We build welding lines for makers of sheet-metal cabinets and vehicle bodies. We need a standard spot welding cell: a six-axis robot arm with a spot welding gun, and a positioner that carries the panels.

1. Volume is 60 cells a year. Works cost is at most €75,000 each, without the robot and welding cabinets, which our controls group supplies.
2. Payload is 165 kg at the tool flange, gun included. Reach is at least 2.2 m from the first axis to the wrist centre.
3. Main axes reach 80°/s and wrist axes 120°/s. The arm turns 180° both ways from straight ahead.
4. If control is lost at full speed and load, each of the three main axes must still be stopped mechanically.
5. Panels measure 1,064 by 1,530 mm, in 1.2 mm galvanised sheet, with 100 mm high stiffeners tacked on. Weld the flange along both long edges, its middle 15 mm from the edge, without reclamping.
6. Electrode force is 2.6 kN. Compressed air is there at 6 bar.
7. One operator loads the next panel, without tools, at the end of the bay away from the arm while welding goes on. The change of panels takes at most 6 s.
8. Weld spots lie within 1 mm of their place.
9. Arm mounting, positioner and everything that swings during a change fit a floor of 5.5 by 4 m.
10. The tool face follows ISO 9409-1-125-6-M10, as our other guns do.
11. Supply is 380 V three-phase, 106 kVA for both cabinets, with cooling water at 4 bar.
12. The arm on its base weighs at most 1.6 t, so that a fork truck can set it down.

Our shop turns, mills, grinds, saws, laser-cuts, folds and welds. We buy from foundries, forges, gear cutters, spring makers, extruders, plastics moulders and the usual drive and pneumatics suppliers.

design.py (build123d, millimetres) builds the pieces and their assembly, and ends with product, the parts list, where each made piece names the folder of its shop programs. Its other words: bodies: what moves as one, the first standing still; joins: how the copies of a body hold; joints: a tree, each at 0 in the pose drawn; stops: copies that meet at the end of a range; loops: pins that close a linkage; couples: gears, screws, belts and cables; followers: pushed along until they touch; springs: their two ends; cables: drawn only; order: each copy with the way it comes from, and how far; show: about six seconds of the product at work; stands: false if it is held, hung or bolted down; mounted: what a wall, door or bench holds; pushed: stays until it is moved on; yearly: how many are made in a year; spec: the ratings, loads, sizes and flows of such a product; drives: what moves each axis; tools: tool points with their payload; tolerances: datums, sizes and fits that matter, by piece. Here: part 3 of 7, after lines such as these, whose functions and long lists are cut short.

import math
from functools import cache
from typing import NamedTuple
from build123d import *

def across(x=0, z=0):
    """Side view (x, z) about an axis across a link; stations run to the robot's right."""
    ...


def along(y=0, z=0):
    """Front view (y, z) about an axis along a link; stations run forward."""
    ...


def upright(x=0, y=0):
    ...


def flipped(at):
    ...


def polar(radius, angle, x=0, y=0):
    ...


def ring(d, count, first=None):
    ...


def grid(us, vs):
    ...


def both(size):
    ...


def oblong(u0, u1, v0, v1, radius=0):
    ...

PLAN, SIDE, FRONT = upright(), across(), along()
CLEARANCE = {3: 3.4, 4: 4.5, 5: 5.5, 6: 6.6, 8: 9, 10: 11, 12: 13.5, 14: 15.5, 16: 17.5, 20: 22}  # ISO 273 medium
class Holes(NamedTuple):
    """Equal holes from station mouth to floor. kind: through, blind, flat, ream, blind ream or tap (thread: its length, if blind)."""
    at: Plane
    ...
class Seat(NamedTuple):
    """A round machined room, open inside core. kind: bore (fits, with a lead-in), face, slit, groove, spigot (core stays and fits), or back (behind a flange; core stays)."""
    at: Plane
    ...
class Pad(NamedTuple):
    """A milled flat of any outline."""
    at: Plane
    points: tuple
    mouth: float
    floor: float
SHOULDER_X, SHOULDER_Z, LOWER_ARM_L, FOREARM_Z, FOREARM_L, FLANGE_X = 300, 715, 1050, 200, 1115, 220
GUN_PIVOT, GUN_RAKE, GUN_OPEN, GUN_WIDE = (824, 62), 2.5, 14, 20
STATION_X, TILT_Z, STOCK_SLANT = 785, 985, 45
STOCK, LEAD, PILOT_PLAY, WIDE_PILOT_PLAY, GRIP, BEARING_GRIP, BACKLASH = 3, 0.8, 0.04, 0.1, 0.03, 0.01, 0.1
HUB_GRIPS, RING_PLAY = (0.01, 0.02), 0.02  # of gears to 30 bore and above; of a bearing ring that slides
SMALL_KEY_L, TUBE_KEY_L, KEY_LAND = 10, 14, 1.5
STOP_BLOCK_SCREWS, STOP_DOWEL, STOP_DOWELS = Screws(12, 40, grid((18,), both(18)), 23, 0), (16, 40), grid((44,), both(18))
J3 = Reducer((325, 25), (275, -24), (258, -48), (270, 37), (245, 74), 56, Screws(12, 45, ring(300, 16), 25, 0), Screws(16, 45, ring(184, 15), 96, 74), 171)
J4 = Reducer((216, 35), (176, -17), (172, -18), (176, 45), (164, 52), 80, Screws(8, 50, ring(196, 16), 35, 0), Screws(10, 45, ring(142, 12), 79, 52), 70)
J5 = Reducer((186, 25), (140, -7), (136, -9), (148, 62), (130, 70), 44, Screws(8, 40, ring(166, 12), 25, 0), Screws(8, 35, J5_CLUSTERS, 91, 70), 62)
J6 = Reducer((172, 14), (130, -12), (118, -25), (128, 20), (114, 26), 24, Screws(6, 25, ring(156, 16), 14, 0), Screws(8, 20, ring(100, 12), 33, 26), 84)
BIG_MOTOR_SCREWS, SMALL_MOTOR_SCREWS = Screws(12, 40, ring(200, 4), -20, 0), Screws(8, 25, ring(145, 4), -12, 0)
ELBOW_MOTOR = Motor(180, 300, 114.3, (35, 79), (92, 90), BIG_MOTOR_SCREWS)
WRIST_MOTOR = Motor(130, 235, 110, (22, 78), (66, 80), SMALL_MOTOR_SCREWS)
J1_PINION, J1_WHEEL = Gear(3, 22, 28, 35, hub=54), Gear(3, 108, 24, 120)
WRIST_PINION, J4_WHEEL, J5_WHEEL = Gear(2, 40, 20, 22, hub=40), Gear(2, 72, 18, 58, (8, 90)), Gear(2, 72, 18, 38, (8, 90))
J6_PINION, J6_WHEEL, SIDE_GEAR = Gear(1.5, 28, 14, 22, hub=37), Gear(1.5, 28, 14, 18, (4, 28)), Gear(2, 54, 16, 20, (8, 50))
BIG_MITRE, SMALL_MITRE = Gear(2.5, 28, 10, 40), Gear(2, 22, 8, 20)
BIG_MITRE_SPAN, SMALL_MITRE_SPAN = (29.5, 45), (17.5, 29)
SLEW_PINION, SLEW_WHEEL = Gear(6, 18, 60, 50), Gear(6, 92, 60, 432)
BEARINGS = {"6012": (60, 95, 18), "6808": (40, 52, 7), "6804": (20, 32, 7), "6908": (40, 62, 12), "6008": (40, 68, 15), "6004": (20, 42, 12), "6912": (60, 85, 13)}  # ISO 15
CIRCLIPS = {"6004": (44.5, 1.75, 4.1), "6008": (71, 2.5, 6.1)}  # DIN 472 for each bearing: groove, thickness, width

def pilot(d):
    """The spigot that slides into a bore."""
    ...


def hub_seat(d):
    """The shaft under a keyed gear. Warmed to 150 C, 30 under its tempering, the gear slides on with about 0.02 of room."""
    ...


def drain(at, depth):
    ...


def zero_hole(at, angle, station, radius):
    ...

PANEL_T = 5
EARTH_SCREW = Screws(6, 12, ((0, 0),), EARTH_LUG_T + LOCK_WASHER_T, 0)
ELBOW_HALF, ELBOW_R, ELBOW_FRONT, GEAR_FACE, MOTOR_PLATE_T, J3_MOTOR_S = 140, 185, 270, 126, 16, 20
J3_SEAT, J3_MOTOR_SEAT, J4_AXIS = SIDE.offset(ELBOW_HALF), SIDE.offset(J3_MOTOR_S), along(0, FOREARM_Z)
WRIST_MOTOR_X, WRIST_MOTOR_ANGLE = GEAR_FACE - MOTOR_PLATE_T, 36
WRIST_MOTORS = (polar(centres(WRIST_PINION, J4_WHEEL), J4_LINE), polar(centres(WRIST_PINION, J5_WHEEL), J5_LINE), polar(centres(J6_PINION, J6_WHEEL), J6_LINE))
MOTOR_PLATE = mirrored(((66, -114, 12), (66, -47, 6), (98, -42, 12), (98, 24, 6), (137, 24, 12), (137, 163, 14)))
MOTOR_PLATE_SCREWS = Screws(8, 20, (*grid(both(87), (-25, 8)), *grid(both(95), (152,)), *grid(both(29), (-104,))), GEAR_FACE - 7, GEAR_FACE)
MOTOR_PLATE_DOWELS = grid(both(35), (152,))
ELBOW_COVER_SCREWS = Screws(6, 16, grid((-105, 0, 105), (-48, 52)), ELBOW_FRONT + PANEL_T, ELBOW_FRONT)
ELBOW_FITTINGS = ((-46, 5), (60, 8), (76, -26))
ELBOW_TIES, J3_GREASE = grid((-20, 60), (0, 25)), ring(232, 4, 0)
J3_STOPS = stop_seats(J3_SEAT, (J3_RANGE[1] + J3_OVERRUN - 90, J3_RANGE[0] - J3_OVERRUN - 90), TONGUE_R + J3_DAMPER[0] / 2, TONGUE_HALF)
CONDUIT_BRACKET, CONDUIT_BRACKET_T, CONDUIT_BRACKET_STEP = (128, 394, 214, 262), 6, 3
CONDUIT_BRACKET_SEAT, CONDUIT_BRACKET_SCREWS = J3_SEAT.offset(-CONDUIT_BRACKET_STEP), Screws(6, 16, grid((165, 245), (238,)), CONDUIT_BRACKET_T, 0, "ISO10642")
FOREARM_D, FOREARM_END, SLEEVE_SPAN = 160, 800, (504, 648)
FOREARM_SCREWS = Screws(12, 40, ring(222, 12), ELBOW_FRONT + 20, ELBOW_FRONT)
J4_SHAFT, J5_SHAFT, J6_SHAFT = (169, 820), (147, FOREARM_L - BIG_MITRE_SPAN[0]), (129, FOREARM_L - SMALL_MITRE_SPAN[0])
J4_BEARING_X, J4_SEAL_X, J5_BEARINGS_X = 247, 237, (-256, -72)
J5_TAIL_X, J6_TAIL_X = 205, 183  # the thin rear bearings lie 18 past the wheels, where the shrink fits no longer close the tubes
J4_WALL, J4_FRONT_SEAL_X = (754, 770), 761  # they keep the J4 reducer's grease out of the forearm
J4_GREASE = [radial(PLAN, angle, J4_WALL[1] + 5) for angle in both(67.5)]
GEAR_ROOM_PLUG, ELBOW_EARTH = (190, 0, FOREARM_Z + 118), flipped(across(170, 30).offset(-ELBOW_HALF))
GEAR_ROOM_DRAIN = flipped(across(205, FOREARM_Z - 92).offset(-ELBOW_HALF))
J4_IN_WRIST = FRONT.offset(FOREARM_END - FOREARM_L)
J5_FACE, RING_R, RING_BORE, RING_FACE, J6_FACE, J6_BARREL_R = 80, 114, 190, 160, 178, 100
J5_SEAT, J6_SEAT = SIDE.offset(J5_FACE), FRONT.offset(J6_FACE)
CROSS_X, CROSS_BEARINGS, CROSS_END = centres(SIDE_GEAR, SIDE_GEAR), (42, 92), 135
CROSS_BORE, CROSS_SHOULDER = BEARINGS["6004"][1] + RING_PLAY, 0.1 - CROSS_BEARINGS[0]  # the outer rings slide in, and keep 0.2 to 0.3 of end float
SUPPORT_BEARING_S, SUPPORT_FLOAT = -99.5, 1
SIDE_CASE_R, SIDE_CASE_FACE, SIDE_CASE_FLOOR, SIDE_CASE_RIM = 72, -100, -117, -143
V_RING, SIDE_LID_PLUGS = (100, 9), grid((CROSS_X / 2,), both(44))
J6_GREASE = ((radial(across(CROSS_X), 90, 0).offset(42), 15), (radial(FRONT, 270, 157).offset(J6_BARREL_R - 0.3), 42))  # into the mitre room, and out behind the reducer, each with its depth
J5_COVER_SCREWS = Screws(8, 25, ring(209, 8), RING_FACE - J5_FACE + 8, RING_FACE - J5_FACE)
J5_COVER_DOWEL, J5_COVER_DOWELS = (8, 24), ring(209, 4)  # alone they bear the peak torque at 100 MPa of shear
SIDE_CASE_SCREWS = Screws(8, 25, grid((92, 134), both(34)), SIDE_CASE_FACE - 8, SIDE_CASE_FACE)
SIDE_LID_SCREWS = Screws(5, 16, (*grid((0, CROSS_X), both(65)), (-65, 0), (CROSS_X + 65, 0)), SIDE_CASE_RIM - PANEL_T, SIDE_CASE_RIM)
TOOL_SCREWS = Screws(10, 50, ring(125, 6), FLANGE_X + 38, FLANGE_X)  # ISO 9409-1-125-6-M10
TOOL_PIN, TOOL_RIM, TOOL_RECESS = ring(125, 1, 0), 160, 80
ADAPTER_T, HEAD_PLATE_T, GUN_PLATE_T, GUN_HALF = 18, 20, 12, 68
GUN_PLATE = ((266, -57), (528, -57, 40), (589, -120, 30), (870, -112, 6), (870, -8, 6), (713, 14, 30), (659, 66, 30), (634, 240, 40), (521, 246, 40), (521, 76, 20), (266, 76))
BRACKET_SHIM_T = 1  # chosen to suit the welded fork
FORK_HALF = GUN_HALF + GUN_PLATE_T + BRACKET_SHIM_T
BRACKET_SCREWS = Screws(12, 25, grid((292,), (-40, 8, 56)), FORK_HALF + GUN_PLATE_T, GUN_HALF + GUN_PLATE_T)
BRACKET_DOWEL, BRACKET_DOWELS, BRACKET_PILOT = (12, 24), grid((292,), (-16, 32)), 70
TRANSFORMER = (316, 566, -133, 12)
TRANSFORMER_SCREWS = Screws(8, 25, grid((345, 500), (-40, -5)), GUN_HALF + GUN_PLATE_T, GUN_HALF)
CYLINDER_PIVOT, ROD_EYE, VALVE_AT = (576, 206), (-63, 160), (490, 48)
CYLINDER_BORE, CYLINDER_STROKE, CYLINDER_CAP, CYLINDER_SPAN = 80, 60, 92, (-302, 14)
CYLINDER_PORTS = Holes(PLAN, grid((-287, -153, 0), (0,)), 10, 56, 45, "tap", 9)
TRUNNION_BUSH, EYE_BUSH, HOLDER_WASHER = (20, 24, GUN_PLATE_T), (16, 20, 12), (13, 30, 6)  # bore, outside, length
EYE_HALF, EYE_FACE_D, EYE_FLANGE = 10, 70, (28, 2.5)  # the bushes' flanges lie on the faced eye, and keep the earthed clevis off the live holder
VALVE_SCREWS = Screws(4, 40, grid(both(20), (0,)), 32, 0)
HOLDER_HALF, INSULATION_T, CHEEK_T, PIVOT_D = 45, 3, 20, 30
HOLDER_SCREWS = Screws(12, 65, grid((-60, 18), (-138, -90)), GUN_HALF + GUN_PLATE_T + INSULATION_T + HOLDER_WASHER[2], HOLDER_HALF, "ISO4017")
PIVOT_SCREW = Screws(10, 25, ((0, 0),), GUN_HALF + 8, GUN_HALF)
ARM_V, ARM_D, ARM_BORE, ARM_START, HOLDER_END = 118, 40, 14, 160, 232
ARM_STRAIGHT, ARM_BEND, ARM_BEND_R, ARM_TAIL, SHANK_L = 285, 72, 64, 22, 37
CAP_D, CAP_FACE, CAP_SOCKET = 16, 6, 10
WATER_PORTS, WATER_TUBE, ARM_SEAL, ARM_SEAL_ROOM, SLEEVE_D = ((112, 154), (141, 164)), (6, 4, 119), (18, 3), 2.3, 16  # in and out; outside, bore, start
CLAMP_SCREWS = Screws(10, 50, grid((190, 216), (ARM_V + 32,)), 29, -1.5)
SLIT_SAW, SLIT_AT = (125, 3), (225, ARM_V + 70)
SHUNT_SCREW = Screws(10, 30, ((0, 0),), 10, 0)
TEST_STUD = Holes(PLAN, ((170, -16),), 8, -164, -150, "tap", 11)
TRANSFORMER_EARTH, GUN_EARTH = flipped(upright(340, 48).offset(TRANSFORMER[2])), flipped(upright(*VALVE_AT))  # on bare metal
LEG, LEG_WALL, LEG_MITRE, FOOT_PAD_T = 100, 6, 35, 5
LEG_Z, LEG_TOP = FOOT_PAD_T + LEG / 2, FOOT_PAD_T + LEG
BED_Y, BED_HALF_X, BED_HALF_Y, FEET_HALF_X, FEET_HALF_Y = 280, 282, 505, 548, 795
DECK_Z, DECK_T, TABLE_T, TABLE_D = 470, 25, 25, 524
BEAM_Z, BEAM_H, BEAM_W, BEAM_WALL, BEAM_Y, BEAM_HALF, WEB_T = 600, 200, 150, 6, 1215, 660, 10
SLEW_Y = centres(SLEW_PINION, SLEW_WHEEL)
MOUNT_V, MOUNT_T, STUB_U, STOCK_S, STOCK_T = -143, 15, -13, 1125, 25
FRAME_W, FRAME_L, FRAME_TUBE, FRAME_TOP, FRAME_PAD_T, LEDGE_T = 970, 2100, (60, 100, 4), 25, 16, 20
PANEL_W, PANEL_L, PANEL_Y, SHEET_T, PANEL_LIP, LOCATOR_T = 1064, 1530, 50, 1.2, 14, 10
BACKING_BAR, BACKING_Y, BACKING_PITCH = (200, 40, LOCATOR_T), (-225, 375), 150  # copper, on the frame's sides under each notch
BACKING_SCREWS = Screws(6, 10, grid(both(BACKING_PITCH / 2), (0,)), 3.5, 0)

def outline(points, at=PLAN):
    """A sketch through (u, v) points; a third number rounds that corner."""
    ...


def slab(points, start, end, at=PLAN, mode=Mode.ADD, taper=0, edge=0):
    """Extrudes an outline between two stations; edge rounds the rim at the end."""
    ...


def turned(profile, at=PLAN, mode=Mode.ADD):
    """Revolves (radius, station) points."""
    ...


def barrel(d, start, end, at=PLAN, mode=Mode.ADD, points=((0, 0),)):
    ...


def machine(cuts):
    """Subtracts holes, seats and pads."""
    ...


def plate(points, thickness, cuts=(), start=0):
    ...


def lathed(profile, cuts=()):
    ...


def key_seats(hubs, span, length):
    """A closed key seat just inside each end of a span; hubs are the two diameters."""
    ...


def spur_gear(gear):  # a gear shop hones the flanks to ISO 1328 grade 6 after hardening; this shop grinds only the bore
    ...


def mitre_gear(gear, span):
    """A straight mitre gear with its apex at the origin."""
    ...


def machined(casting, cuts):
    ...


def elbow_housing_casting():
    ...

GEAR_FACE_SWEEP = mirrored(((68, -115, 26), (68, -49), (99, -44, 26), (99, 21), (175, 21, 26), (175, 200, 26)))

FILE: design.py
ELBOW_HOUSING_CUTS = [
    Holes(SIDE, J3_GREASE[2:], 6, J3_MOTOR_S + 4, 54, "tap"), Holes(SIDE, J3_GREASE[1:2], 6, 73, 88, "tap"), Holes(FRONT, ELBOW_TIES, 6.6, 118, 98),
    Pad(SIDE, oblong(-250, 350, -192, 290), ELBOW_HALF + STOCK, ELBOW_HALF), Seat(J3_SEAT, J3.pilot[0], 0, J3.pilot[1] - 1, 266),
    Pad(CONDUIT_BRACKET_SEAT, oblong(0, 350, CONDUIT_BRACKET[2] - 1, 290, 26), CONDUIT_BRACKET_STEP, 0),
    Pad(J3_MOTOR_SEAT, oblong(-130, 95, -130, 130, 26), -STOCK, 0), Seat(J3_MOTOR_SEAT, ELBOW_MOTOR.pilot, 0, 5, 100),
    Pad(FRONT, oblong(*both(230), -110, 370), ELBOW_FRONT + STOCK, ELBOW_FRONT), Seat(J4_AXIS, 150, ELBOW_FRONT, 264.7, 72),
    Seat(J4_AXIS, BEARINGS["6012"][1] - BEARING_GRIP, 264.7, J4_BEARING_X, 72), Seat(J4_AXIS, 80, J4_BEARING_X, J4_SEAL_X, 72),
    Pad(J4_AXIS, GEAR_FACE_SWEEP, GEAR_FACE - STOCK, GEAR_FACE),
    J3.case_screws.tapped(J3_SEAT), BIG_MOTOR_SCREWS.tapped(J3_MOTOR_SEAT), FOREARM_SCREWS.tapped(J4_AXIS), MOTOR_PLATE_SCREWS.tapped(J4_AXIS),
    Holes(J4_AXIS, MOTOR_PLATE_DOWELS, 8, GEAR_FACE, 152, "ream"), ELBOW_COVER_SCREWS.tapped(FRONT), CONDUIT_BRACKET_SCREWS.tapped(CONDUIT_BRACKET_SEAT),
    *(cut for seat in J3_STOPS for cut in (STOP_BLOCK_SCREWS.tapped(seat), Holes(seat, STOP_DOWELS, STOP_DOWEL[0], 0, -STOP_DOWEL[1] / 2 - 2, "blind ream"))), zero_hole(SIDE, 180, 120, ELBOW_R),
    Holes(PLAN, ((232, 0),), 16, 350, 320, "tap", 25), Holes(PLAN, (GEAR_ROOM_PLUG[:2],), 6, GEAR_ROOM_PLUG[2], GEAR_ROOM_PLUG[2] - 21, "tap"),
    EARTH_SCREW.tapped(ELBOW_EARTH), drain(GEAR_ROOM_DRAIN, 120),
]


@cache
def make_elbow_housing():
    return machined(elbow_housing_casting(), ELBOW_HOUSING_CUTS)


MOTOR_PLATE_CUTS = [
    *(SMALL_MOTOR_SCREWS.tapped(upright(*at).offset(WRIST_MOTOR_X), MOTOR_PLATE_T) for at in WRIST_MOTORS),
    *(Seat(upright(*at), WRIST_MOTOR.pilot, WRIST_MOTOR_X, GEAR_FACE + 0.5, 106) for at in WRIST_MOTORS),
    MOTOR_PLATE_SCREWS.sunk(9), MOTOR_PLATE_SCREWS.clear(), Holes(PLAN, MOTOR_PLATE_DOWELS, 8.05, WRIST_MOTOR_X, GEAR_FACE, "ream"),
]


@cache
def make_motor_plate():
    return plate(MOTOR_PLATE, MOTOR_PLATE_T, MOTOR_PLATE_CUTS, WRIST_MOTOR_X)


ELBOW_COVER_CUTS = [ELBOW_COVER_SCREWS.clear(PLAN.offset(-ELBOW_FRONT)), Holes(PLAN, ELBOW_FITTINGS, 12, PANEL_T, 0, "tap")]
CONDUIT_BRACKET_CUTS = [CONDUIT_BRACKET_SCREWS.clear(), Holes(PLAN, grid((320, 378), (238,)), 10, CONDUIT_BRACKET_T, 0)]


@cache
def make_elbow_cover():
    return plate(oblong(*both(116), -59, 63, 6), PANEL_T, ELBOW_COVER_CUTS)


@cache
def make_conduit_bracket():
    return plate(oblong(*CONDUIT_BRACKET, 4), CONDUIT_BRACKET_T, CONDUIT_BRACKET_CUTS)


FOREARM_SKIN = ((99, ELBOW_FRONT + 23), (88, 400, 20), (90, 408), (90, 416), (FOREARM_D / 2, 420), (FOREARM_D / 2, 706), (88, 710), (88, 736, 6), (108, 752, 12))
FOREARM_ROOM = ((36, J4_WALL[0]), (78, J4_WALL[0], 4), (68, 735, 10), (68, 420), (74, 320, 20), (44, 300, 10))
FOREARM_PROFILE = ((44, 265), (74, 265), (pilot(150) / 2, 266), (pilot(150) / 2, ELBOW_FRONT), (125, ELBOW_FRONT), (125, FOREARM_SCREWS.head), (99, FOREARM_SCREWS.head), *FOREARM_SKIN, (108, FOREARM_END),
                   (J4.pilot[0] / 2 + LEAD, FOREARM_END), (J4.pilot[0] / 2, FOREARM_END - LEAD), (J4.pilot[0] / 2, 780), (78, 780), (78, J4_WALL[1]),
                   (40 + LEAD, J4_WALL[1]), (40, J4_WALL[1] - LEAD), (40, J4_FRONT_SEAL_X), (36, J4_FRONT_SEAL_X), *FOREARM_ROOM)
FOREARM_CUTS = [FOREARM_SCREWS.clear(), J4.case_screws.tapped(PLAN.offset(FOREARM_END)), zero_hole(PLAN, 0, 788, 108), *(Holes(at, ((0, 0),), 6, 108, 77, "tap") for at in J4_GREASE)]


@cache
def forearm_casting():
    return lathed(((44, 265 - STOCK), (125, 265 - STOCK), (125, FOREARM_SCREWS.head), (99, FOREARM_SCREWS.head), *FOREARM_SKIN, (108, FOREARM_END + STOCK),
                   (78 - STOCK, FOREARM_END + STOCK), (78 - STOCK, J4_WALL[1] + STOCK, 3), (36, J4_WALL[1] + STOCK), *FOREARM_ROOM))


@cache
def make_forearm():
    return lathed(FOREARM_PROFILE, FOREARM_CUTS)


def stepped(start, steps, lead=0.5):
    """The outside of a shaft from (diameter, last station) steps, with a lead-in at both ends."""
    skin = [(d / 2, s) for (d, end), begin in zip(steps, (start, *(end for _, end in steps))) for s in (begin, end)]
    (first, _), (last, end) = skin[0], skin[-1]
    return (first - lead, start), (first, start + lead), *skin[1:-1], (last, end - lead), (last - lead, end)


# Each shaft steps up from both ends, so that a wheel or bearing slides free to its own seat and stops on a shoulder. Journals are 0.01 tight.
# One bearing locates each shaft: the 6012, the 6008 and the front 6804. The others have one sliding ring.
J5_FIXED_X, J5_NOSE_X, J6_NOSE_X = FOREARM_L + J5_BEARINGS_X[0], FOREARM_L + J5_BEARINGS_X[1], J5_SHAFT[1] - BEARINGS["6804"][2]
J4_STEPS = ((hub_seat(J4_WHEEL.bore), J4_SHAFT[0] + J4_WHEEL.width), (59.95, J4_BEARING_X), (60.01, J4_BEARING_X + BEARINGS["6012"][2]), (65, J4_WALL[0] - 9), (60.01, J4_SHAFT[1]))
J5_STEPS = ((hub_seat(J5_WHEEL.bore), J5_SHAFT[0] + J5_WHEEL.width), (39.95, J5_TAIL_X), (40.01, J5_TAIL_X + BEARINGS["6808"][2]), (43, J5_TAIL_X + 15), (45, J5_FIXED_X),
            (40.01, J5_FIXED_X + BEARINGS["6008"][2]), (39.95, J5_NOSE_X), (40.01, J5_NOSE_X + BEARINGS["6908"][2]), (39.95, J5_SHAFT[1]))
# The J6 shaft runs free between its two bearings: at 28 across it sags 0.06 and would whirl at 4,300 rpm, against 3,010 at most.
J6_STEPS = ((hub_seat(J6_WHEEL.bore), J6_SHAFT[0] + J6_WHEEL.width), (19.99, J6_TAIL_X + 9), (22, J6_TAIL_X + 12), (28, J6_NOSE_X - 3), (22, J6_NOSE_X), (hub_seat(SMALL_MITRE.bore), J6_SHAFT[1]))
J4_TUBE_BORE, J4_BORES = 51, ((52.01, J4_SHAFT[0], J5_TAIL_X + 9),)  # diameter, from, to

J5_TUBE_BORE, J5_BORES = 31, ((32.1, J5_SHAFT[0], J6_TAIL_X), (31.99, J6_TAIL_X, J6_TAIL_X + BEARINGS["6804"][2]), (31.99, J6_NOSE_X, J5_SHAFT[1]))


def wrist_shaft(span, steps, cuts, bore=0, seats=()):
    with BuildPart() as shaft:
        turned(((bore / 2, span[0]), *stepped(span[0], steps), (bore / 2, span[1])))
        for seat in seats:
            barrel(*seat, mode=Mode.SUBTRACT)
        machine(cuts)
    return shaft.part


J4_HUBS, J5_HUBS, J6_HUBS, CROSS_HUBS = (J4_WHEEL.bore, 60), (J5_WHEEL.bore, BIG_MITRE.bore), (J6_WHEEL.bore, SMALL_MITRE.bore), (SMALL_MITRE.bore, SIDE_GEAR.bore)
J4_SHAFT_CUTS, J5_SHAFT_CUTS, J6_SHAFT_CUTS = key_seats(J4_HUBS, J4_SHAFT, TUBE_KEY_L), key_seats(J5_HUBS, J5_SHAFT, TUBE_KEY_L), key_seats(J6_HUBS, J6_SHAFT, SMALL_KEY_L)
CROSS_SPAN = (SMALL_MITRE_SPAN[0], CROSS_END)
CROSS_R, CROSS_COLLAR = hub_seat(SIDE_GEAR.bore) / 2, (CROSS_BEARINGS[0] + BEARINGS["6004"][2], CROSS_BEARINGS[1])
CROSS_SHAFT_PROFILE = ((0, CROSS_SPAN[0]), (9.5, CROSS_SPAN[0]), (CROSS_R, CROSS_SPAN[0] + 0.5), (CROSS_R, CROSS_COLLAR[0]), (12.5, CROSS_COLLAR[0]), (12.5, CROSS_COLLAR[1]), (CROSS_R, CROSS_COLLAR[1]),
                       (CROSS_R, CROSS_END - 0.5), (9.5, CROSS_END), (0, CROSS_END))
BEARING_SPACER_PROFILE = oblong(20.25, 23, J5_BEARINGS_X[0] + BEARINGS["6008"][2], J5_BEARINGS_X[1])  # leads the J5 mitre gear's thrust to the circlip
CROSS_SHAFT_CUTS = [*key_seats(CROSS_HUBS, CROSS_SPAN, SMALL_KEY_L), Holes(PLAN, ((0, 0),), 6, CROSS_END, CROSS_END - 16, "tap", 12)]  # the thread draws the shaft out of its mitre gear


@cache
def make_j4_shaft():
    return wrist_shaft(J4_SHAFT, J4_STEPS, J4_SHAFT_CUTS, J4_TUBE_BORE, J4_BORES)


@cache
def make_j5_shaft():
    return wrist_shaft(J5_SHAFT, J5_STEPS, J5_SHAFT_CUTS, J5_TUBE_BORE, J5_BORES)


@cache
def make_j6_shaft():
    return wrist_shaft(J6_SHAFT, J6_STEPS, J6_SHAFT_CUTS)


@cache
def make_bearing_spacer():
    return lathed(BEARING_SPACER_PROFILE)


@cache
def make_cross_shaft():
    return lathed(CROSS_SHAFT_PROFILE, CROSS_SHAFT_CUTS)


@cache
def make_j1_pinion():
    return spur_gear(J1_PINION)


@cache
def make_wrist_pinion():
    return spur_gear(WRIST_PINION)


@cache
def make_j4_wheel():
    return spur_gear(J4_WHEEL)


@cache
def make_j5_wheel():
    return spur_gear(J5_WHEEL)


@cache
def make_j6_pinion():
    return spur_gear(J6_PINION)


@cache
def make_j6_wheel():
    return spur_gear(J6_WHEEL)


@cache
def make_side_gear():
    return spur_gear(SIDE_GEAR)


@cache
def make_slew_pinion():
    return spur_gear(SLEW_PINION)


@cache
def make_j5_mitre_gear():
    return mitre_gear(BIG_MITRE, BIG_MITRE_SPAN)


@cache
def make_j6_mitre_gear():
    return mitre_gear(SMALL_MITRE, SMALL_MITRE_SPAN)


# ---------------------------------------------------------------- wrist
WRIST_BACK = FOREARM_END + J4.carrier[1] - FOREARM_L
WRIST_FEET = Holes(SIDE, ring(160, 4, 0), 20, 100, J5_FACE + STOCK, "flat")  # cast on for the first set-up, then cut off
WRIST_NECK = Holes(FRONT, ((0, 0),), BEARINGS["6908"][1] + BEARING_GRIP, WRIST_BACK, -38)
J4_SCREW_SEAT = Seat(J4_IN_WRIST, 168, J4.carrier_screws.head, J4.carrier_screws.head + 2 * STOCK, 123, "back")  # a raised ring, faced under the screws' heads
NECK_RELIEF = Holes(FRONT, ((0, 0),), 63, WRIST_BACK, J5_BEARINGS_X[1] - 6, "blind")  # the 6908 passes free to its seat


@cache
def wrist_body_casting():
    flange, seat, seat_r = WRIST_BACK + 26, J4_IN_WRIST.origin.X + J4_SCREW_SEAT.mouth + STOCK, J4_SCREW_SEAT.d / 2
    with BuildPart() as casting:
        turned(((0, WRIST_BACK - 7), (100, WRIST_BACK - 7), (99, flange, 6), (seat_r, flange, 2), (seat_r - 2, seat), (59, seat, 2), (58, -170, 60), (46, -90, 60), (46, 0), (0, 0)), FRONT)
        turned(((0, -116), (33, -116), (33, -102), (62, -102), (62, 55, 6), (93, 55, 4), (93, J5_FACE + STOCK), (0, J5_FACE + STOCK)), SIDE)
        turned(((0, -120), (18, -120), (18, -38), (52, -38, 6), (52, 90), (0, 90)), SIDE, Mode.SUBTRACT)
        barrel(54, -280, 0, FRONT, Mode.SUBTRACT)
        barrel(WRIST_FEET.d - 4, WRIST_FEET.floor, WRIST_FEET.mouth, SIDE, points=WRIST_FEET.points)
    return casting.part


WRIST_TOOLING = tuple(polar(83, side * angle) for side in both(1) for angle in (30, 60, 120))
WRIST_BODY_CUTS = [
    Holes(SIDE, WRIST_TOOLING, 6.6, J5_FACE + STOCK, 55), Holes(SIDE, ring(76, 4), 6.6, -38, -102), WRIST_NECK, WRIST_FEET,
    Seat(J5_SEAT, 192, STOCK, 0, 104, "face"), Seat(J5_SEAT, J5.pilot[0], 0, J5.tail[1] - 1, 104),
    Seat(SIDE, 70, -116, -113, 36, "face"), Seat(SIDE, 130, -113, SUPPORT_BEARING_S, BEARINGS["6912"][0], "spigot"), Seat(SIDE, 130, SUPPORT_BEARING_S, SUPPORT_BEARING_S + SUPPORT_FLOAT, BEARINGS["6912"][0] + 6, "spigot"),
    Seat(SIDE, 142, SUPPORT_BEARING_S + SUPPORT_FLOAT, SIDE_CASE_FACE + V_RING[1], V_RING[0], "spigot"),
    Seat(SIDE, CROSS_BORE, -113, CROSS_SHOULDER, 36),
    Seat(FRONT, 206, WRIST_BACK - 7, WRIST_BACK - 4, 54, "face"), Seat(FRONT, J4.carrier[0], WRIST_BACK - 4, WRIST_BACK, 54),
    Seat(FRONT, BEARINGS["6008"][1] + BEARING_GRIP, WRIST_BACK, J5_BEARINGS_X[0] + BEARINGS["6008"][2], 54), NECK_RELIEF, J4_SCREW_SEAT,
    zero_hole(FRONT, 0, WRIST_BACK + 10, 99.5), zero_hole(SIDE, 150, 68, 93),
    *(Seat(at, CIRCLIPS[size][0], face - CIRCLIPS[size][1] - 0.1, face, 0, "groove") for at, size, face in ((SIDE, "6004", -CROSS_BEARINGS[1] - BEARINGS["6004"][2]), (FRONT, "6008", J5_BEARINGS_X[0]))),
    J4.carrier_screws.clear(J4_IN_WRIST), J5.case_screws.tapped(J5_SEAT, 25),
]


@cache
def make_wrist_body():
    return machined(wrist_body_casting(), WRIST_BODY_CUTS)


@cache
def swing_housing_casting():
    with BuildPart() as casting:
        turned(((0, J5_FACE + 2), (RING_R, J5_FACE + 2, 6), (RING_R, RING_FACE + STOCK), (0, RING_FACE + STOCK)), SIDE)
        turned(((0, 122), (J6_BARREL_R, 122, 16), (J6_BARREL_R - 1, J6_FACE + STOCK), (0, J6_FACE + STOCK)), FRONT)
        loft([outline(oblong(-outer, -inner, *both(half), 12), FRONT.offset(x)) for x, inner, outer, half in ((52, 84, 156, 98), (108, 83, 146, 70), (140, 60, 116, 58), (168, 50, 84, 46))])
        turned(((0, 45), (42, 45, 12), (42, -80), (0, -80)), across(CROSS_X))
        slab(oblong(68, 172, *both(50), 22), SIDE_CASE_FACE - STOCK, -64, SIDE, edge=6)
        barrel(RING_BORE - 2 * STOCK, J5_FACE, 170, SIDE, Mode.SUBTRACT)
        barrel(RING_BORE + 2, 50, RING_FACE - 8, SIDE, Mode.SUBTRACT)
        turned(((0, CROSS_X), (35, CROSS_X), (35, 149), (62, 149), (62, 190), (0, 190)), FRONT, Mode.SUBTRACT)
        turned(((0, -110), (18, -110), (18, -38), (33, -38), (33, 30), (0, 30)), across(CROSS_X), Mode.SUBTRACT)
    return casting.part


SWING_TOOLING = (*ring(209, 2, 90), *ring(209, 1, 180))
SWING_HOUSING_CUTS = [
    Holes(SIDE, SWING_TOOLING, 6.6, RING_FACE + STOCK, J5_FACE + 2),
    Seat(SIDE, 2 * RING_R + 6, RING_FACE + STOCK, RING_FACE, 184, "face"), Seat(SIDE, RING_BORE, RING_FACE, RING_FACE - 9, 184),
    Pad(SIDE, oblong(-20, 260, *both(130)), SIDE_CASE_FACE - STOCK, SIDE_CASE_FACE),
    Seat(across(CROSS_X), CROSS_BORE, SIDE_CASE_FACE, CROSS_SHOULDER, 36),
    Seat(J6_SEAT, 206, STOCK, 0, 124, "face"), Seat(J6_SEAT, J6.pilot[0], 0, J6.pilot[1] - 1, 124),
    zero_hole(SIDE, 150, 100, RING_R), zero_hole(FRONT, 240, 165, J6_BARREL_R),
    Holes(SIDE, J5_COVER_DOWELS, J5_COVER_DOWEL[0], RING_FACE, RING_FACE - 18, "blind ream"), *(Holes(port, ((0, 0),), 6, 0, -depth, "tap", 11) for port, depth in J6_GREASE),
    J5_COVER_SCREWS.tapped(J5_SEAT), SIDE_CASE_SCREWS.tapped(SIDE), J6.case_screws.tapped(J6_SEAT),
]


@cache
def make_swing_housing():
    return machined(swing_housing_casting(), SWING_HOUSING_CUTS)


def side_case_outline(radius):
    return oblong(-radius, CROSS_X + radius, *both(radius), radius - 1)


@cache
def side_case_casting():
    with BuildPart() as casting:
        slab(side_case_outline(SIDE_CASE_R), SIDE_CASE_RIM - STOCK, SIDE_CASE_FACE + STOCK, SIDE, taper=1.5)
        slab(side_case_outline(59), SIDE_CASE_RIM - STOCK, SIDE_CASE_FLOOR, SIDE, Mode.SUBTRACT, taper=1.5)
    return casting.part


SUPPORT_FLOOR = SUPPORT_BEARING_S - BEARINGS["6912"][2] - SUPPORT_FLOAT
SIDE_CASE_CUTS = [
    Pad(SIDE, oblong(-150, 260, *both(150)), SIDE_CASE_RIM - STOCK, SIDE_CASE_RIM), SIDE_CASE_SCREWS.sunk(9, SIDE), SIDE_LID_SCREWS.tapped(SIDE),
    Pad(SIDE, oblong(-150, 260, *both(150)), SIDE_CASE_FACE + STOCK, SIDE_CASE_FACE),
    Seat(SIDE, BEARINGS["6912"][1] + RING_PLAY, SIDE_CASE_FACE, SUPPORT_FLOOR), Seat(SIDE, 78, SUPPORT_FLOOR, SIDE_CASE_FLOOR - 1, 0, "face"),
    Seat(across(CROSS_X), BEARINGS["6004"][1] + 1, SIDE_CASE_FACE, -104.2, 0, "face"), Seat(across(CROSS_X), 36, -104.2, SIDE_CASE_FLOOR - 1, 0, "face"), SIDE_CASE_SCREWS.clear(SIDE),
]
SIDE_LID_CUTS = [SIDE_LID_SCREWS.clear(PLAN.offset(-SIDE_CASE_RIM)), Holes(PLAN, SIDE_LID_PLUGS, 6, -PANEL_T, 0, "tap")]


@cache
def make_v_ring():
    r, width = V_RING[0] / 2, V_RING[1]
    return lathed(((r - 1.1, 0), (r + 5, 0), (r + 6, 5), (r + 2, 5), (r + 6.4, width - 0.3), (r + 5.4, width + 0.6), (r - 1.1, 5.5)))


@cache
def make_side_case():
    return machined(side_case_casting(), SIDE_CASE_CUTS)


@cache
def make_side_lid():
    return plate(side_case_outline(SIDE_CASE_R), PANEL_T, SIDE_LID_CUTS, -PANEL_T)


J5_COVER_PROFILE = ((0, J5.carrier[1]), (J5.carrier[0] / 2, J5.carrier[1]), (J5.carrier[0] / 2, 66 + LEAD), (J5.carrier[0] / 2 + LEAD, 66), (RING_BORE / 2 - 1, 66), (pilot(RING_BORE) / 2, 67), (pilot(RING_BORE) / 2, 80),
                    (RING_R, 80), (RING_R, 88), (96, 88), (88, 97, 8), (0, 97))
J5_COVER_CUTS = [J5.carrier_screws.sunk(6), J5.carrier_screws.clear(), J5_COVER_SCREWS.clear(), Holes(PLAN, ((0, 0),), 6, J5_COVER_PROFILE[-1][1], J5.carrier[1], "tap"),
                 Holes(PLAN, J5_COVER_DOWELS, J5_COVER_DOWEL[0], J5_COVER_SCREWS.head, J5_COVER_SCREWS.face, "ream")]
TOOL_FACE = FLANGE_X - J6_FACE
TOOL_FLANGE_PROFILE = ((0, J6.carrier[1]), (J6.carrier[0] / 2, J6.carrier[1]), (J6.carrier[0] / 2, 22 + LEAD), (J6.carrier[0] / 2 + LEAD, 22), (TOOL_RIM / 2, 22), (TOOL_RIM / 2, TOOL_FACE - 1), (TOOL_RIM / 2 - 1, TOOL_FACE),
                       (TOOL_RECESS / 2 + LEAD, TOOL_FACE), (TOOL_RECESS / 2, TOOL_FACE - LEAD), (TOOL_RECESS / 2, J6.carrier_screws.head), (0, J6.carrier_screws.head))
TOOL_FLANGE_CUTS = [J6.carrier_screws.sunk(TOOL_FACE - J6.carrier_screws.head), J6.carrier_screws.clear(), TOOL_SCREWS.tapped(PLAN.offset(-J6_FACE), 20), Holes(PLAN, TOOL_PIN, 10, TOOL_FACE, 22, "ream"),
                    zero_hole(PLAN, 240, 32, TOOL_RIM / 2)]


@cache
def make_j5_cover():
    return lathed(J5_COVER_PROFILE, J5_COVER_CUTS)


@cache
def make_tool_flange():
    return lathed(TOOL_FLANGE_PROFILE, TOOL_FLANGE_CUTS)


# ---------------------------------------------------------------- gun; holders and arms have their origin at the pivot
FIXED_JAW = Pos(GUN_PIVOT[0], 0, GUN_PIVOT[1]) * Rot(0, -GUN_RAKE, 0)
HEAD_PLATE_X = FLANGE_X + ADAPTER_T
GUN_ADAPTER_PROFILE = ((25, FLANGE_X - 5), (TOOL_RECESS / 2 - 1, FLANGE_X - 5), (pilot(TOOL_RECESS) / 2, FLANGE_X - 4), (pilot(TOOL_RECESS) / 2, FLANGE_X), (84, FLANGE_X), (84, HEAD_PLATE_X),
                       (pilot(BRACKET_PILOT) / 2, HEAD_PLATE_X), (pilot(BRACKET_PILOT) / 2, HEAD_PLATE_X + 4), (BRACKET_PILOT / 2 - 1, HEAD_PLATE_X + 5), (25, HEAD_PLATE_X + 5))
GUN_ADAPTER_CUTS = [TOOL_SCREWS._replace(head=HEAD_PLATE_X).clear(), Holes(PLAN, TOOL_PIN, 10.05, HEAD_PLATE_X, FLANGE_X, "ream")]
BRACKET_HEAD_CUTS = [Holes(PLAN, ring(125, 3), 6.6, HEAD_PLATE_X, TOOL_SCREWS.head), Seat(PLAN, BRACKET_PILOT, HEAD_PLATE_X, TOOL_SCREWS.head + 0.5, BRACKET_PILOT - 4),
                     TOOL_SCREWS._replace(face=HEAD_PLATE_X).clear(), Holes(PLAN, TOOL_PIN, 10.05, HEAD_PLATE_X, TOOL_SCREWS.head, "ream")]
BRACKET_DOWEL_HOLES = Holes(PLAN, BRACKET_DOWELS, BRACKET_DOWEL[0], GUN_PLATE_T, 0, "ream")
BRACKET_CHEEK_CUTS = [BRACKET_SCREWS._replace(face=FORK_HALF).clear(PLAN.offset(-FORK_HALF)), BRACKET_DOWEL_HOLES]
BRACKET_SHIM_CUTS = [Holes(PLAN, BRACKET_SCREWS.points + BRACKET_DOWELS, CLEARANCE[12], BRACKET_SHIM_T, 0)]
GUN_PLATE_CUTS = [
    BRACKET_SCREWS.tapped(PLAN.offset(-GUN_HALF), GUN_PLATE_T), TRANSFORMER_SCREWS.clear(PLAN.offset(-GUN_HALF)), VALVE_SCREWS.tapped(upright(*VALVE_AT).offset(GUN_PLATE_T), GUN_PLATE_T), BRACKET_DOWEL_HOLES,
    EARTH_SCREW.tapped(GUN_EARTH, GUN_PLATE_T),
    Holes(Plane((*GUN_PIVOT, 0), x_dir=(*polar(1, GUN_RAKE), 0)), HOLDER_SCREWS.points, SLEEVE_D, GUN_PLATE_T, 0, "ream"), Holes(PLAN, (CYLINDER_PIVOT,), TRUNNION_BUSH[1], GUN_PLATE_T, 0, "ream"),
]
PIVOT_CHEEK_CUTS = [Holes(PLAN, HOLDER_SCREWS.points, SLEEVE_D, CHEEK_T, 0, "ream"), Holes(PLAN, ((0, 0),), PIVOT_D, CHEEK_T, 0, "ream")]
INSULATOR_CUTS = [Holes(PLAN, HOLDER_SCREWS.points, SLEEVE_D + 0.5, INSULATION_T, 0)]
PIVOT_R = (PIVOT_D - PILOT_PLAY) / 2
PIVOT_SHAFT_PROFILE = ((0, -GUN_HALF), (PIVOT_R - 1, -GUN_HALF), (PIVOT_R, 1 - GUN_HALF), (PIVOT_R, GUN_HALF - 1), (PIVOT_R - 1, GUN_HALF), (0, GUN_HALF))
PIVOT_SHAFT_CUTS = [PIVOT_SCREW.tapped(), PIVOT_SCREW.tapped(flipped(PLAN))]
PIVOT_CAP_PROFILE = ((5.5, GUN_HALF), (37, GUN_HALF), (37, PIVOT_SCREW.head, 2), (5.5, PIVOT_SCREW.head))
HOLDER_BLOCK = (-80, 40, -160, -68)
HOLDER_FLARE, TERMINAL_RIB = ((24, -69), (24, -159), (44, -159), (110, -150), (110, -84), (44, -69)), oblong(-74, -58, 26, 106, 4)
FIXED_TERMINAL, MOVING_TERMINAL = (flipped(along(0, v).offset(HOLDER_BLOCK[0])) for v in (-100, 62))
TERMINAL_PAD = oblong(*both(19), *both(21), 3)  # machined to a contact face
HOLDER_EARTH = flipped(upright(18, 0).offset(HOLDER_BLOCK[2]))  # bonds one pole of the welding circuit


@cache
def make_gun_adapter():
    return lathed(GUN_ADAPTER_PROFILE, GUN_ADAPTER_CUTS)


@cache
def make_bracket_head():
    return plate(oblong(*both(BRACKET_SCREWS.head), -76, 86, 4), HEAD_PLATE_T, BRACKET_HEAD_CUTS, HEAD_PLATE_X)


@cache
def make_bracket_cheek():
    return plate(oblong(HEAD_PLATE_X + HEAD_PLATE_T, 312, -72, 82), GUN_PLATE_T, BRACKET_CHEEK_CUTS)


@cache
def make_bracket_shim():
    return plate(oblong(270, 312, -57, 76, 3), BRACKET_SHIM_T, BRACKET_SHIM_CUTS)


@cache
def make_gun_plate():
    return plate(GUN_PLATE, GUN_PLATE_T, GUN_PLATE_CUTS)


@cache
def make_pivot_cheek():
    u0, u1, v0, v1 = HOLDER_BLOCK
    return plate(((u0, v0, 6), (u1, v0, 6), (u1, v1 - 8, 6), (60, v1, 6), (60, 60, 55), (-60, 60, 55), (-60, v1 + 8, 6), (u0, v1, 6)), CHEEK_T, PIVOT_CHEEK_CUTS)


@cache
def make_insulator():
    return plate(oblong(*HOLDER_BLOCK, 6), INSULATION_T, INSULATOR_CUTS)


@cache
def make_pivot_shaft():
    return lathed(PIVOT_SHAFT_PROFILE, PIVOT_SHAFT_CUTS)


@cache
def make_pivot_cap():
    return lathed(PIVOT_CAP_PROFILE)


@cache
def make_pivot_bush():
    return lathed(((PIVOT_D / 2 + 0.02, 10), (18, 10), (18, HOLDER_HALF), (32, HOLDER_HALF), (32, HOLDER_HALF + 2.8), (PIVOT_D / 2 + 0.02, HOLDER_HALF + 2.8)))


@cache
def make_eye_bush():
    (bore, d, length), face = EYE_BUSH, EYE_HALF + EYE_FLANGE[1]
    return lathed(((bore / 2, face - length), (d / 2 - 0.5, face - length), (d / 2, face - length + 1), (d / 2, EYE_HALF), (EYE_FLANGE[0] / 2, EYE_HALF), (EYE_FLANGE[0] / 2, face), (bore / 2, face)))


def clamp_screws(side):
    return CLAMP_SCREWS._replace(points=tuple((u, side * v) for u, v in CLAMP_SCREWS.points))


def arm_socket(side):
    """The neck and the clamp that both holders have."""
    for way in both(1):
        slab(oblong(30, 140, side * 80, side * 154, 4), 0, way * 19, SIDE, edge=3)
        slab(oblong(34, 140, side * (ARM_V - 9), side * (ARM_V + 9)), 0, way * 27, SIDE, edge=4)
        slab(oblong(128, HOLDER_END, side * 78, side * 164, 8), 0, way * 31, SIDE, edge=5)
    turned(((0, 140), (6, 140), (6, ARM_START), (16, ARM_START + 4), (16, HOLDER_END), (0, HOLDER_END)), along(0, side * ARM_V), Mode.SUBTRACT)


def socket_cuts(side):
    axis = along(0, side * ARM_V)
    return [clamp_screws(side).sunk(2, SIDE), Seat(axis, ARM_D, HOLDER_END, ARM_START), Seat(axis, ARM_SEAL[0] + 2 * ARM_SEAL[1], ARM_START, ARM_START - ARM_SEAL_ROOM, 0, "face"),
            Holes(axis, ((0, 0),), ARM_BORE, ARM_START, 132, "blind"), Holes(axis, ((0, 0),), WATER_TUBE[0] - 0.1, 132, WATER_PORTS[0][0] - 2, "blind"),
            *(Holes(PLAN, ((x, 0),), 12, side * z, side * ARM_V, "tap", 16) for x, z in WATER_PORTS), clamp_screws(side).clear(SIDE), clamp_screws(side).tapped(SIDE, 29.5),
            Seat(across(SLIT_AT[0], side * SLIT_AT[1]), SLIT_SAW[0], SLIT_SAW[1] / 2, -SLIT_SAW[1] / 2, 0, "slit"), Holes(SIDE, ((142, side * ARM_V),), 6, 31, 23, "blind")]


def holder_flats(region):
    return [Pad(SIDE, region, side * (HOLDER_HALF + STOCK), side * HOLDER_HALF) for side in both(1)]


@cache
def fixed_holder_casting():
    with BuildPart() as casting:
        slab(oblong(*HOLDER_BLOCK, 8), *both(HOLDER_HALF + STOCK), SIDE)
        arm_socket(-1)
        slab(HOLDER_FLARE, *both(14), SIDE)
        slab(TERMINAL_PAD, -1, STOCK, FIXED_TERMINAL)
        slab(oblong(-44, 2, -146, -82, 10), -60, 60, SIDE, Mode.SUBTRACT)
    return casting.part


@cache
def moving_holder_casting():
    with BuildPart() as casting:
        barrel(104, *both(HOLDER_HALF + STOCK), SIDE)
        for way in both(1):
            slab(((HOLDER_BLOCK[0], 18, 8), (HOLDER_BLOCK[0], 112, 8), (-18, 130, 12), (4, 168, 8), (92, 168, 8), (92, 78, 8), (54, 74, 16), (46, 0), (0, -30)), 0, way * 23, SIDE, edge=4)
        slab(((-78, 100), (ROD_EYE[0] - 21, ROD_EYE[1] + 23, 18), (10, 166), (10, 100)), *both(12), SIDE)
        arm_socket(1)
        for way in both(1):
            slab(TERMINAL_RIB, 0, way * 28, SIDE, edge=3)
        slab(TERMINAL_PAD, -1, STOCK, MOVING_TERMINAL)
        barrel(30, -60, 60, SIDE, Mode.SUBTRACT)
    return casting.part


FIXED_HOLDER_CUTS = [*holder_flats(oblong(-170, 130, -250, 20)), *socket_cuts(-1), HOLDER_SCREWS.tapped(SIDE), HOLDER_SCREWS._replace(head=-HOLDER_SCREWS.head, face=-HOLDER_HALF).tapped(SIDE),
                     Seat(FIXED_TERMINAL, 64, STOCK, 0, 0, "face"), SHUNT_SCREW.tapped(FIXED_TERMINAL), TEST_STUD, EARTH_SCREW.tapped(HOLDER_EARTH)]
MOVING_HOLDER_CUTS = [*holder_flats(oblong(*both(140), *both(110))), Seat(SIDE, 36, HOLDER_HALF, -HOLDER_HALF - 1), *socket_cuts(1), Holes(SIDE, (ROD_EYE,), EYE_BUSH[1], EYE_HALF, -12, "ream"),
                      *(Seat(across(*ROD_EYE), EYE_FACE_D, side * 12, side * EYE_HALF, 0, "face") for side in both(1)),
                      Seat(MOVING_TERMINAL, 64, STOCK, 0, 0, "face"), SHUNT_SCREW.tapped(MOVING_TERMINAL)]


@cache
def make_fixed_holder():
    return machined(fixed_holder_casting(), FIXED_HOLDER_CUTS)


@cache
def make_moving_holder():
    return machined(moving_holder_casting(), MOVING_HOLDER_CUTS)


ARM_KNEE = polar(ARM_BEND_R, 90 - ARM_BEND, ARM_START + ARM_STRAIGHT, ARM_V - ARM_BEND_R)
ARM_END = polar(ARM_TAIL, -ARM_BEND, *ARM_KNEE)
ARM_TIP = Pos(ARM_END[0], 0, ARM_END[1]) * Rot(0, 90 + ARM_BEND, 0)
TIP_REACH = ARM_END[1] / math.sin(math.radians(ARM_BEND))  # along the shank, to the plane in which the caps meet
THROAT = polar(TIP_REACH, -ARM_BEND, *ARM_END)[0]
SHANK_PROFILE = ((4, -16), (ARM_BORE / 2 - 0.6, -16), ((ARM_BORE + GRIP) / 2 + 0.2, -14), ((ARM_BORE + GRIP) / 2 + 0.2, 0), (19, 0), (19, 3), (8, 20), (8, SHANK_L - 2), (6.1, SHANK_L - 2), (5.6, SHANK_L + 8), (4, SHANK_L + 8))  # ISO 5821 taper, 1:10
ELECTRODE_ARM_CUTS = [Holes(Plane(ARM_TIP), ((0, 0),), ARM_BORE + 0.4, 0, -18, "ream")]


def bent_tube(d, bore, start, end):
    with BuildPart(mode=Mode.PRIVATE) as tube:
        with BuildLine(SIDE):
            straight = Line((start, ARM_V), (ARM_START + ARM_STRAIGHT, ARM_V))
            TangentArc(straight @ 1, ARM_KNEE, tangent=(1, 0))
            Line(ARM_KNEE, end)
        with BuildSketch(along(0, ARM_V).offset(start)):
            Circle(d / 2)
            Circle(bore / 2, mode=Mode.SUBTRACT)
        sweep()
    add(tube.part)


@cache
def make_electrode_arm():  # bent soft, then aged
    with BuildPart() as arm:
        bent_tube(ARM_D, ARM_BORE, ARM_START, ARM_END)
        machine(ELECTRODE_ARM_CUTS)
    return arm.part


@cache
def make_water_tube():
    """Leads the water to the cap; it comes back round the outside. The end is cut aslant, so that the cap can't shut it."""
    (d, bore, start), end = WATER_TUBE, SHANK_L + 9
    with BuildPart() as tube:
        bent_tube(d, bore, start, polar(end, -ARM_BEND, *ARM_END))
        slab(((-4, end - 6), (3, end + 1), (-4, end + 1)), *both(d), Plane(ARM_TIP * SIDE.location), Mode.SUBTRACT)
    return tube.part


@cache
def make_hose_fitting():
    return lathed(((3.5, -9), (6, -9), (6, 0), (10, 0), (10, 28, 2), (3.5, 28)))


@cache
def make_insulating_sleeve():
    r, end = SLEEVE_D / 2 - 0.05, GUN_PLATE_T + CHEEK_T + INSULATION_T + 2
    return lathed(((6.05, 0), (15, 0), (15, INSULATION_T), (r, INSULATION_T), (r, end - 0.5), (r - 0.5, end), (6.05, end)))


@cache
def make_shank():
    return lathed(SHANK_PROFILE)


@cache
def make_electrode_cap():
    """The shanks lean, which keeps the arms off a stiffener's wall. The faces are dressed square to the closing line, so they meet flat and centre on centre."""
    with BuildPart() as cap:
        turned(((6, 0), (CAP_D / 2, 0), (CAP_D / 2, CAP_SOCKET), (5.5, CAP_SOCKET)))
        with BuildSketch(PLAN.offset(CAP_SOCKET)):
            Circle(CAP_D / 2)
        with BuildSketch(Pos(0, 0, TIP_REACH - SHANK_L) * Rot(0, 90 - ARM_BEND, 0)):
            Circle(CAP_FACE / 2)
        loft()
    return cap.part


@cache
def make_transformer():
    with BuildPart() as unit:
        slab(oblong(*TRANSFORMER, 6), *both(GUN_HALF), SIDE)
        for z in (-70, -15):
            slab(oblong(*both(40), z - 18, z + 18, 3), TRANSFORMER[1], TRANSFORMER[1] + 30, FRONT)
        barrel(56, TRANSFORMER[2], TRANSFORMER[2] - 16, upright(400, 0))
        machine([TRANSFORMER_SCREWS.tapped(SIDE), TRANSFORMER_SCREWS._replace(head=-TRANSFORMER_SCREWS.head, face=-GUN_HALF).tapped(SIDE), EARTH_SCREW.tapped(TRANSFORMER_EARTH)])
    return unit.part


ROD_PIN_AT, ROD_PIN_WIDE = ((FIXED_JAW * Rot(0, -angle, 0) * Pos(ROD_EYE[0], 0, ROD_EYE[1])).position for angle in (GUN_OPEN, GUN_WIDE))
ROD_REACH, ROD_HOME = (math.dist((pin.X, pin.Z), CYLINDER_PIVOT) for pin in (ROD_PIN_AT, ROD_PIN_WIDE))

CYLINDER_RISE = math.degrees(math.atan2(ROD_PIN_AT.Z - CYLINDER_PIVOT[1], ROD_PIN_AT.X - CYLINDER_PIVOT[0]))
# The pistons are home with the gun wide open, 16 degrees short of dead centre and on a lever of 104. The caps meet after 48 of the stroke; the rest is for their wear.
ROD_OUT, PISTON_T = ROD_REACH - ROD_HOME, 10
CHAMBERS, CHAMBER_L = (-276, -186, -96), CYLINDER_STROKE + PISTON_T


@cache
def make_gun_cylinder():
    back, front = CYLINDER_SPAN
    with BuildPart() as body:
        barrel(CYLINDER_BORE + 6, back, front, FRONT)
        for x in (back, -168, front - 30):
            slab(oblong(*both(CYLINDER_CAP / 2), *both(CYLINDER_CAP / 2), 5), x, x + 30, FRONT)
        barrel(10, back - 6, front, FRONT, points=grid(both(37), both(37)))
        barrel(28, *both(GUN_HALF - 0.3), SIDE)
        barrel(19.94, *both(GUN_HALF + GUN_PLATE_T + 2), SIDE)
        barrel(18, 0, CYLINDER_PORTS.mouth, points=CYLINDER_PORTS.points)
        machine([CYLINDER_PORTS])
        for x in CHAMBERS:
            barrel(CYLINDER_BORE, x, x + CHAMBER_L, FRONT, Mode.SUBTRACT)
        barrel(25.1, CHAMBERS[0], front, FRONT, Mode.SUBTRACT)
    return body.part


@cache
def make_cylinder_rod():
    with BuildPart() as rod:
        barrel(25, CHAMBERS[0] + ROD_OUT, ROD_REACH - 40, FRONT)
        for x in CHAMBERS:
            barrel(CYLINDER_BORE - 0.1, x + ROD_OUT, x + ROD_OUT + PISTON_T, FRONT)
        slab(oblong(ROD_REACH - 58, ROD_REACH + 18, *both(17), 12), *both(24), SIDE)
        slab(oblong(ROD_REACH - 32, ROD_REACH + 20, *both(20)), *both(12.8), SIDE, Mode.SUBTRACT)
        barrel(EYE_BUSH[0], *both(24), across(ROD_REACH), Mode.SUBTRACT)
    return rod.part


@cache
def make_clevis_pin():
    r = pilot(EYE_BUSH[0]) / 2
    return lathed(((0, -29), (r - 1, -29), (r, -28), (r, -25.2), (7.6, -25.2), (7.6, -24.1), (r, -24.1), (r, 24), (11, 24), (11, 28, 1), (0, 28)))


@cache
def make_clevis_clip():
    return lathed(oblong(7.6, 10.5, -25.15, -24.15), [Pad(PLAN, oblong(0, 12, *both(1.5)), -26, -23)])


@cache
def make_speed_controller():
    with BuildPart() as elbow:
        turned(((0, -7), (5, -7), (5, 0), (9, 0), (9, 20), (4, 20), (4, 28), (6.5, 28), (6.5, 34, 1), (0, 34)))
        barrel(15, 0, 24, across(0, 11))
    return elbow.part


@cache
def make_solenoid_valve():
    with BuildPart() as valve:
        slab(oblong(*both(42), *both(22), 3), 0, VALVE_SCREWS.head)
        slab(oblong(-80, -42, *both(15), 3), 2, 30)
        barrel(14, -36, 36, Plane((0, 0, 16), x_dir=(1, 0, 0), z_dir=(0, 1, 0)), points=grid(both(32), (0,)))
        machine([VALVE_SCREWS.clear()])
    return valve.part


@cache
def make_shunt_lug():
    return plate(oblong(*both(24), *both(20), 3), SHUNT_SCREW.head, [SHUNT_SCREW.clear()])


# ---------------------------------------------------------------- positioner; stocks and covers have their origin on the tilt axis
MOUNT_TOP = MOUNT_V + MOUNT_T
LONG_FOOT_CUTS = [Holes(SIDE, grid(both(FEET_HALF_Y), (0,)), 22, LEG / 2, LEG / 2 - LEG_WALL)]
SHORT_FOOT_CUTS = [Holes(SIDE, ((FEET_HALF_X, 0),), 22, LEG / 2, LEG / 2 - LEG_WALL)]
SPINE_HOLE, SPINE_WAYS = 50, tuple((15, *p) for p in grid(both(8), both(12)))
SPINE_CUTS = [Holes(SIDE, ((0, 0),), SPINE_HOLE, *both(BEAM_H / 2))]
FOOT_RIB = ((0, 0), (225, 0), (225, 30), (25, DECK_Z - LEG_TOP - 20), (0, DECK_Z - LEG_TOP - 20))
LONG_FOOT_TUBE = (LEG, LEG, LEG_WALL, *both(FEET_HALF_Y), (LEG_MITRE, -LEG_MITRE))
SHORT_FOOT_TUBE = (LEG, LEG, LEG_WALL, BED_HALF_X, FEET_HALF_X, (0, -LEG_MITRE))
CROSS_TUBE_TUBE = (LEG, LEG, LEG_WALL, *both(BED_HALF_X - LEG))
POST_TUBE = (LEG, LEG, LEG_WALL, LEG_TOP, DECK_Z)
BEAM_TUBE = (BEAM_H, BEAM_W, BEAM_WALL, *both(BEAM_HALF), both(STOCK_SLANT))
SPINE_TUBE = (BEAM_H, BEAM_W, BEAM_WALL, *both(BEAM_Y - BEAM_W / 2))
STUB_TUBE = (BEAM_H, BEAM_W, BEAM_WALL, (BEAM_Z + BEAM_H - TILT_Z) * math.sqrt(2) - STUB_U, MOUNT_V, (-STOCK_SLANT, 0))
FRAME_SIDE_TUBE = (*FRAME_TUBE, *both((FRAME_L - FRAME_TUBE[0]) / 2), both(45))
FRAME_SIDE_CUTS = [BACKING_SCREWS._replace(points=grid([k * BACKING_PITCH for k in range(-3, 4) if k], (0,))).tapped(PLAN.offset(FRAME_TUBE[1] / 2), FRAME_TUBE[2])]  # for either side
BACKING_BAR_CUTS = [BACKING_SCREWS.sunk(LOCATOR_T - BACKING_SCREWS.head), BACKING_SCREWS.clear()]
FRAME_END_TUBE = (*FRAME_TUBE, *both((FRAME_W - FRAME_TUBE[0]) / 2), both(45))
GEARBOX_SEAT, DECK_EARTH = upright(0, SLEW_Y).offset(DECK_Z), flipped(upright(-100, 640).offset(DECK_Z))
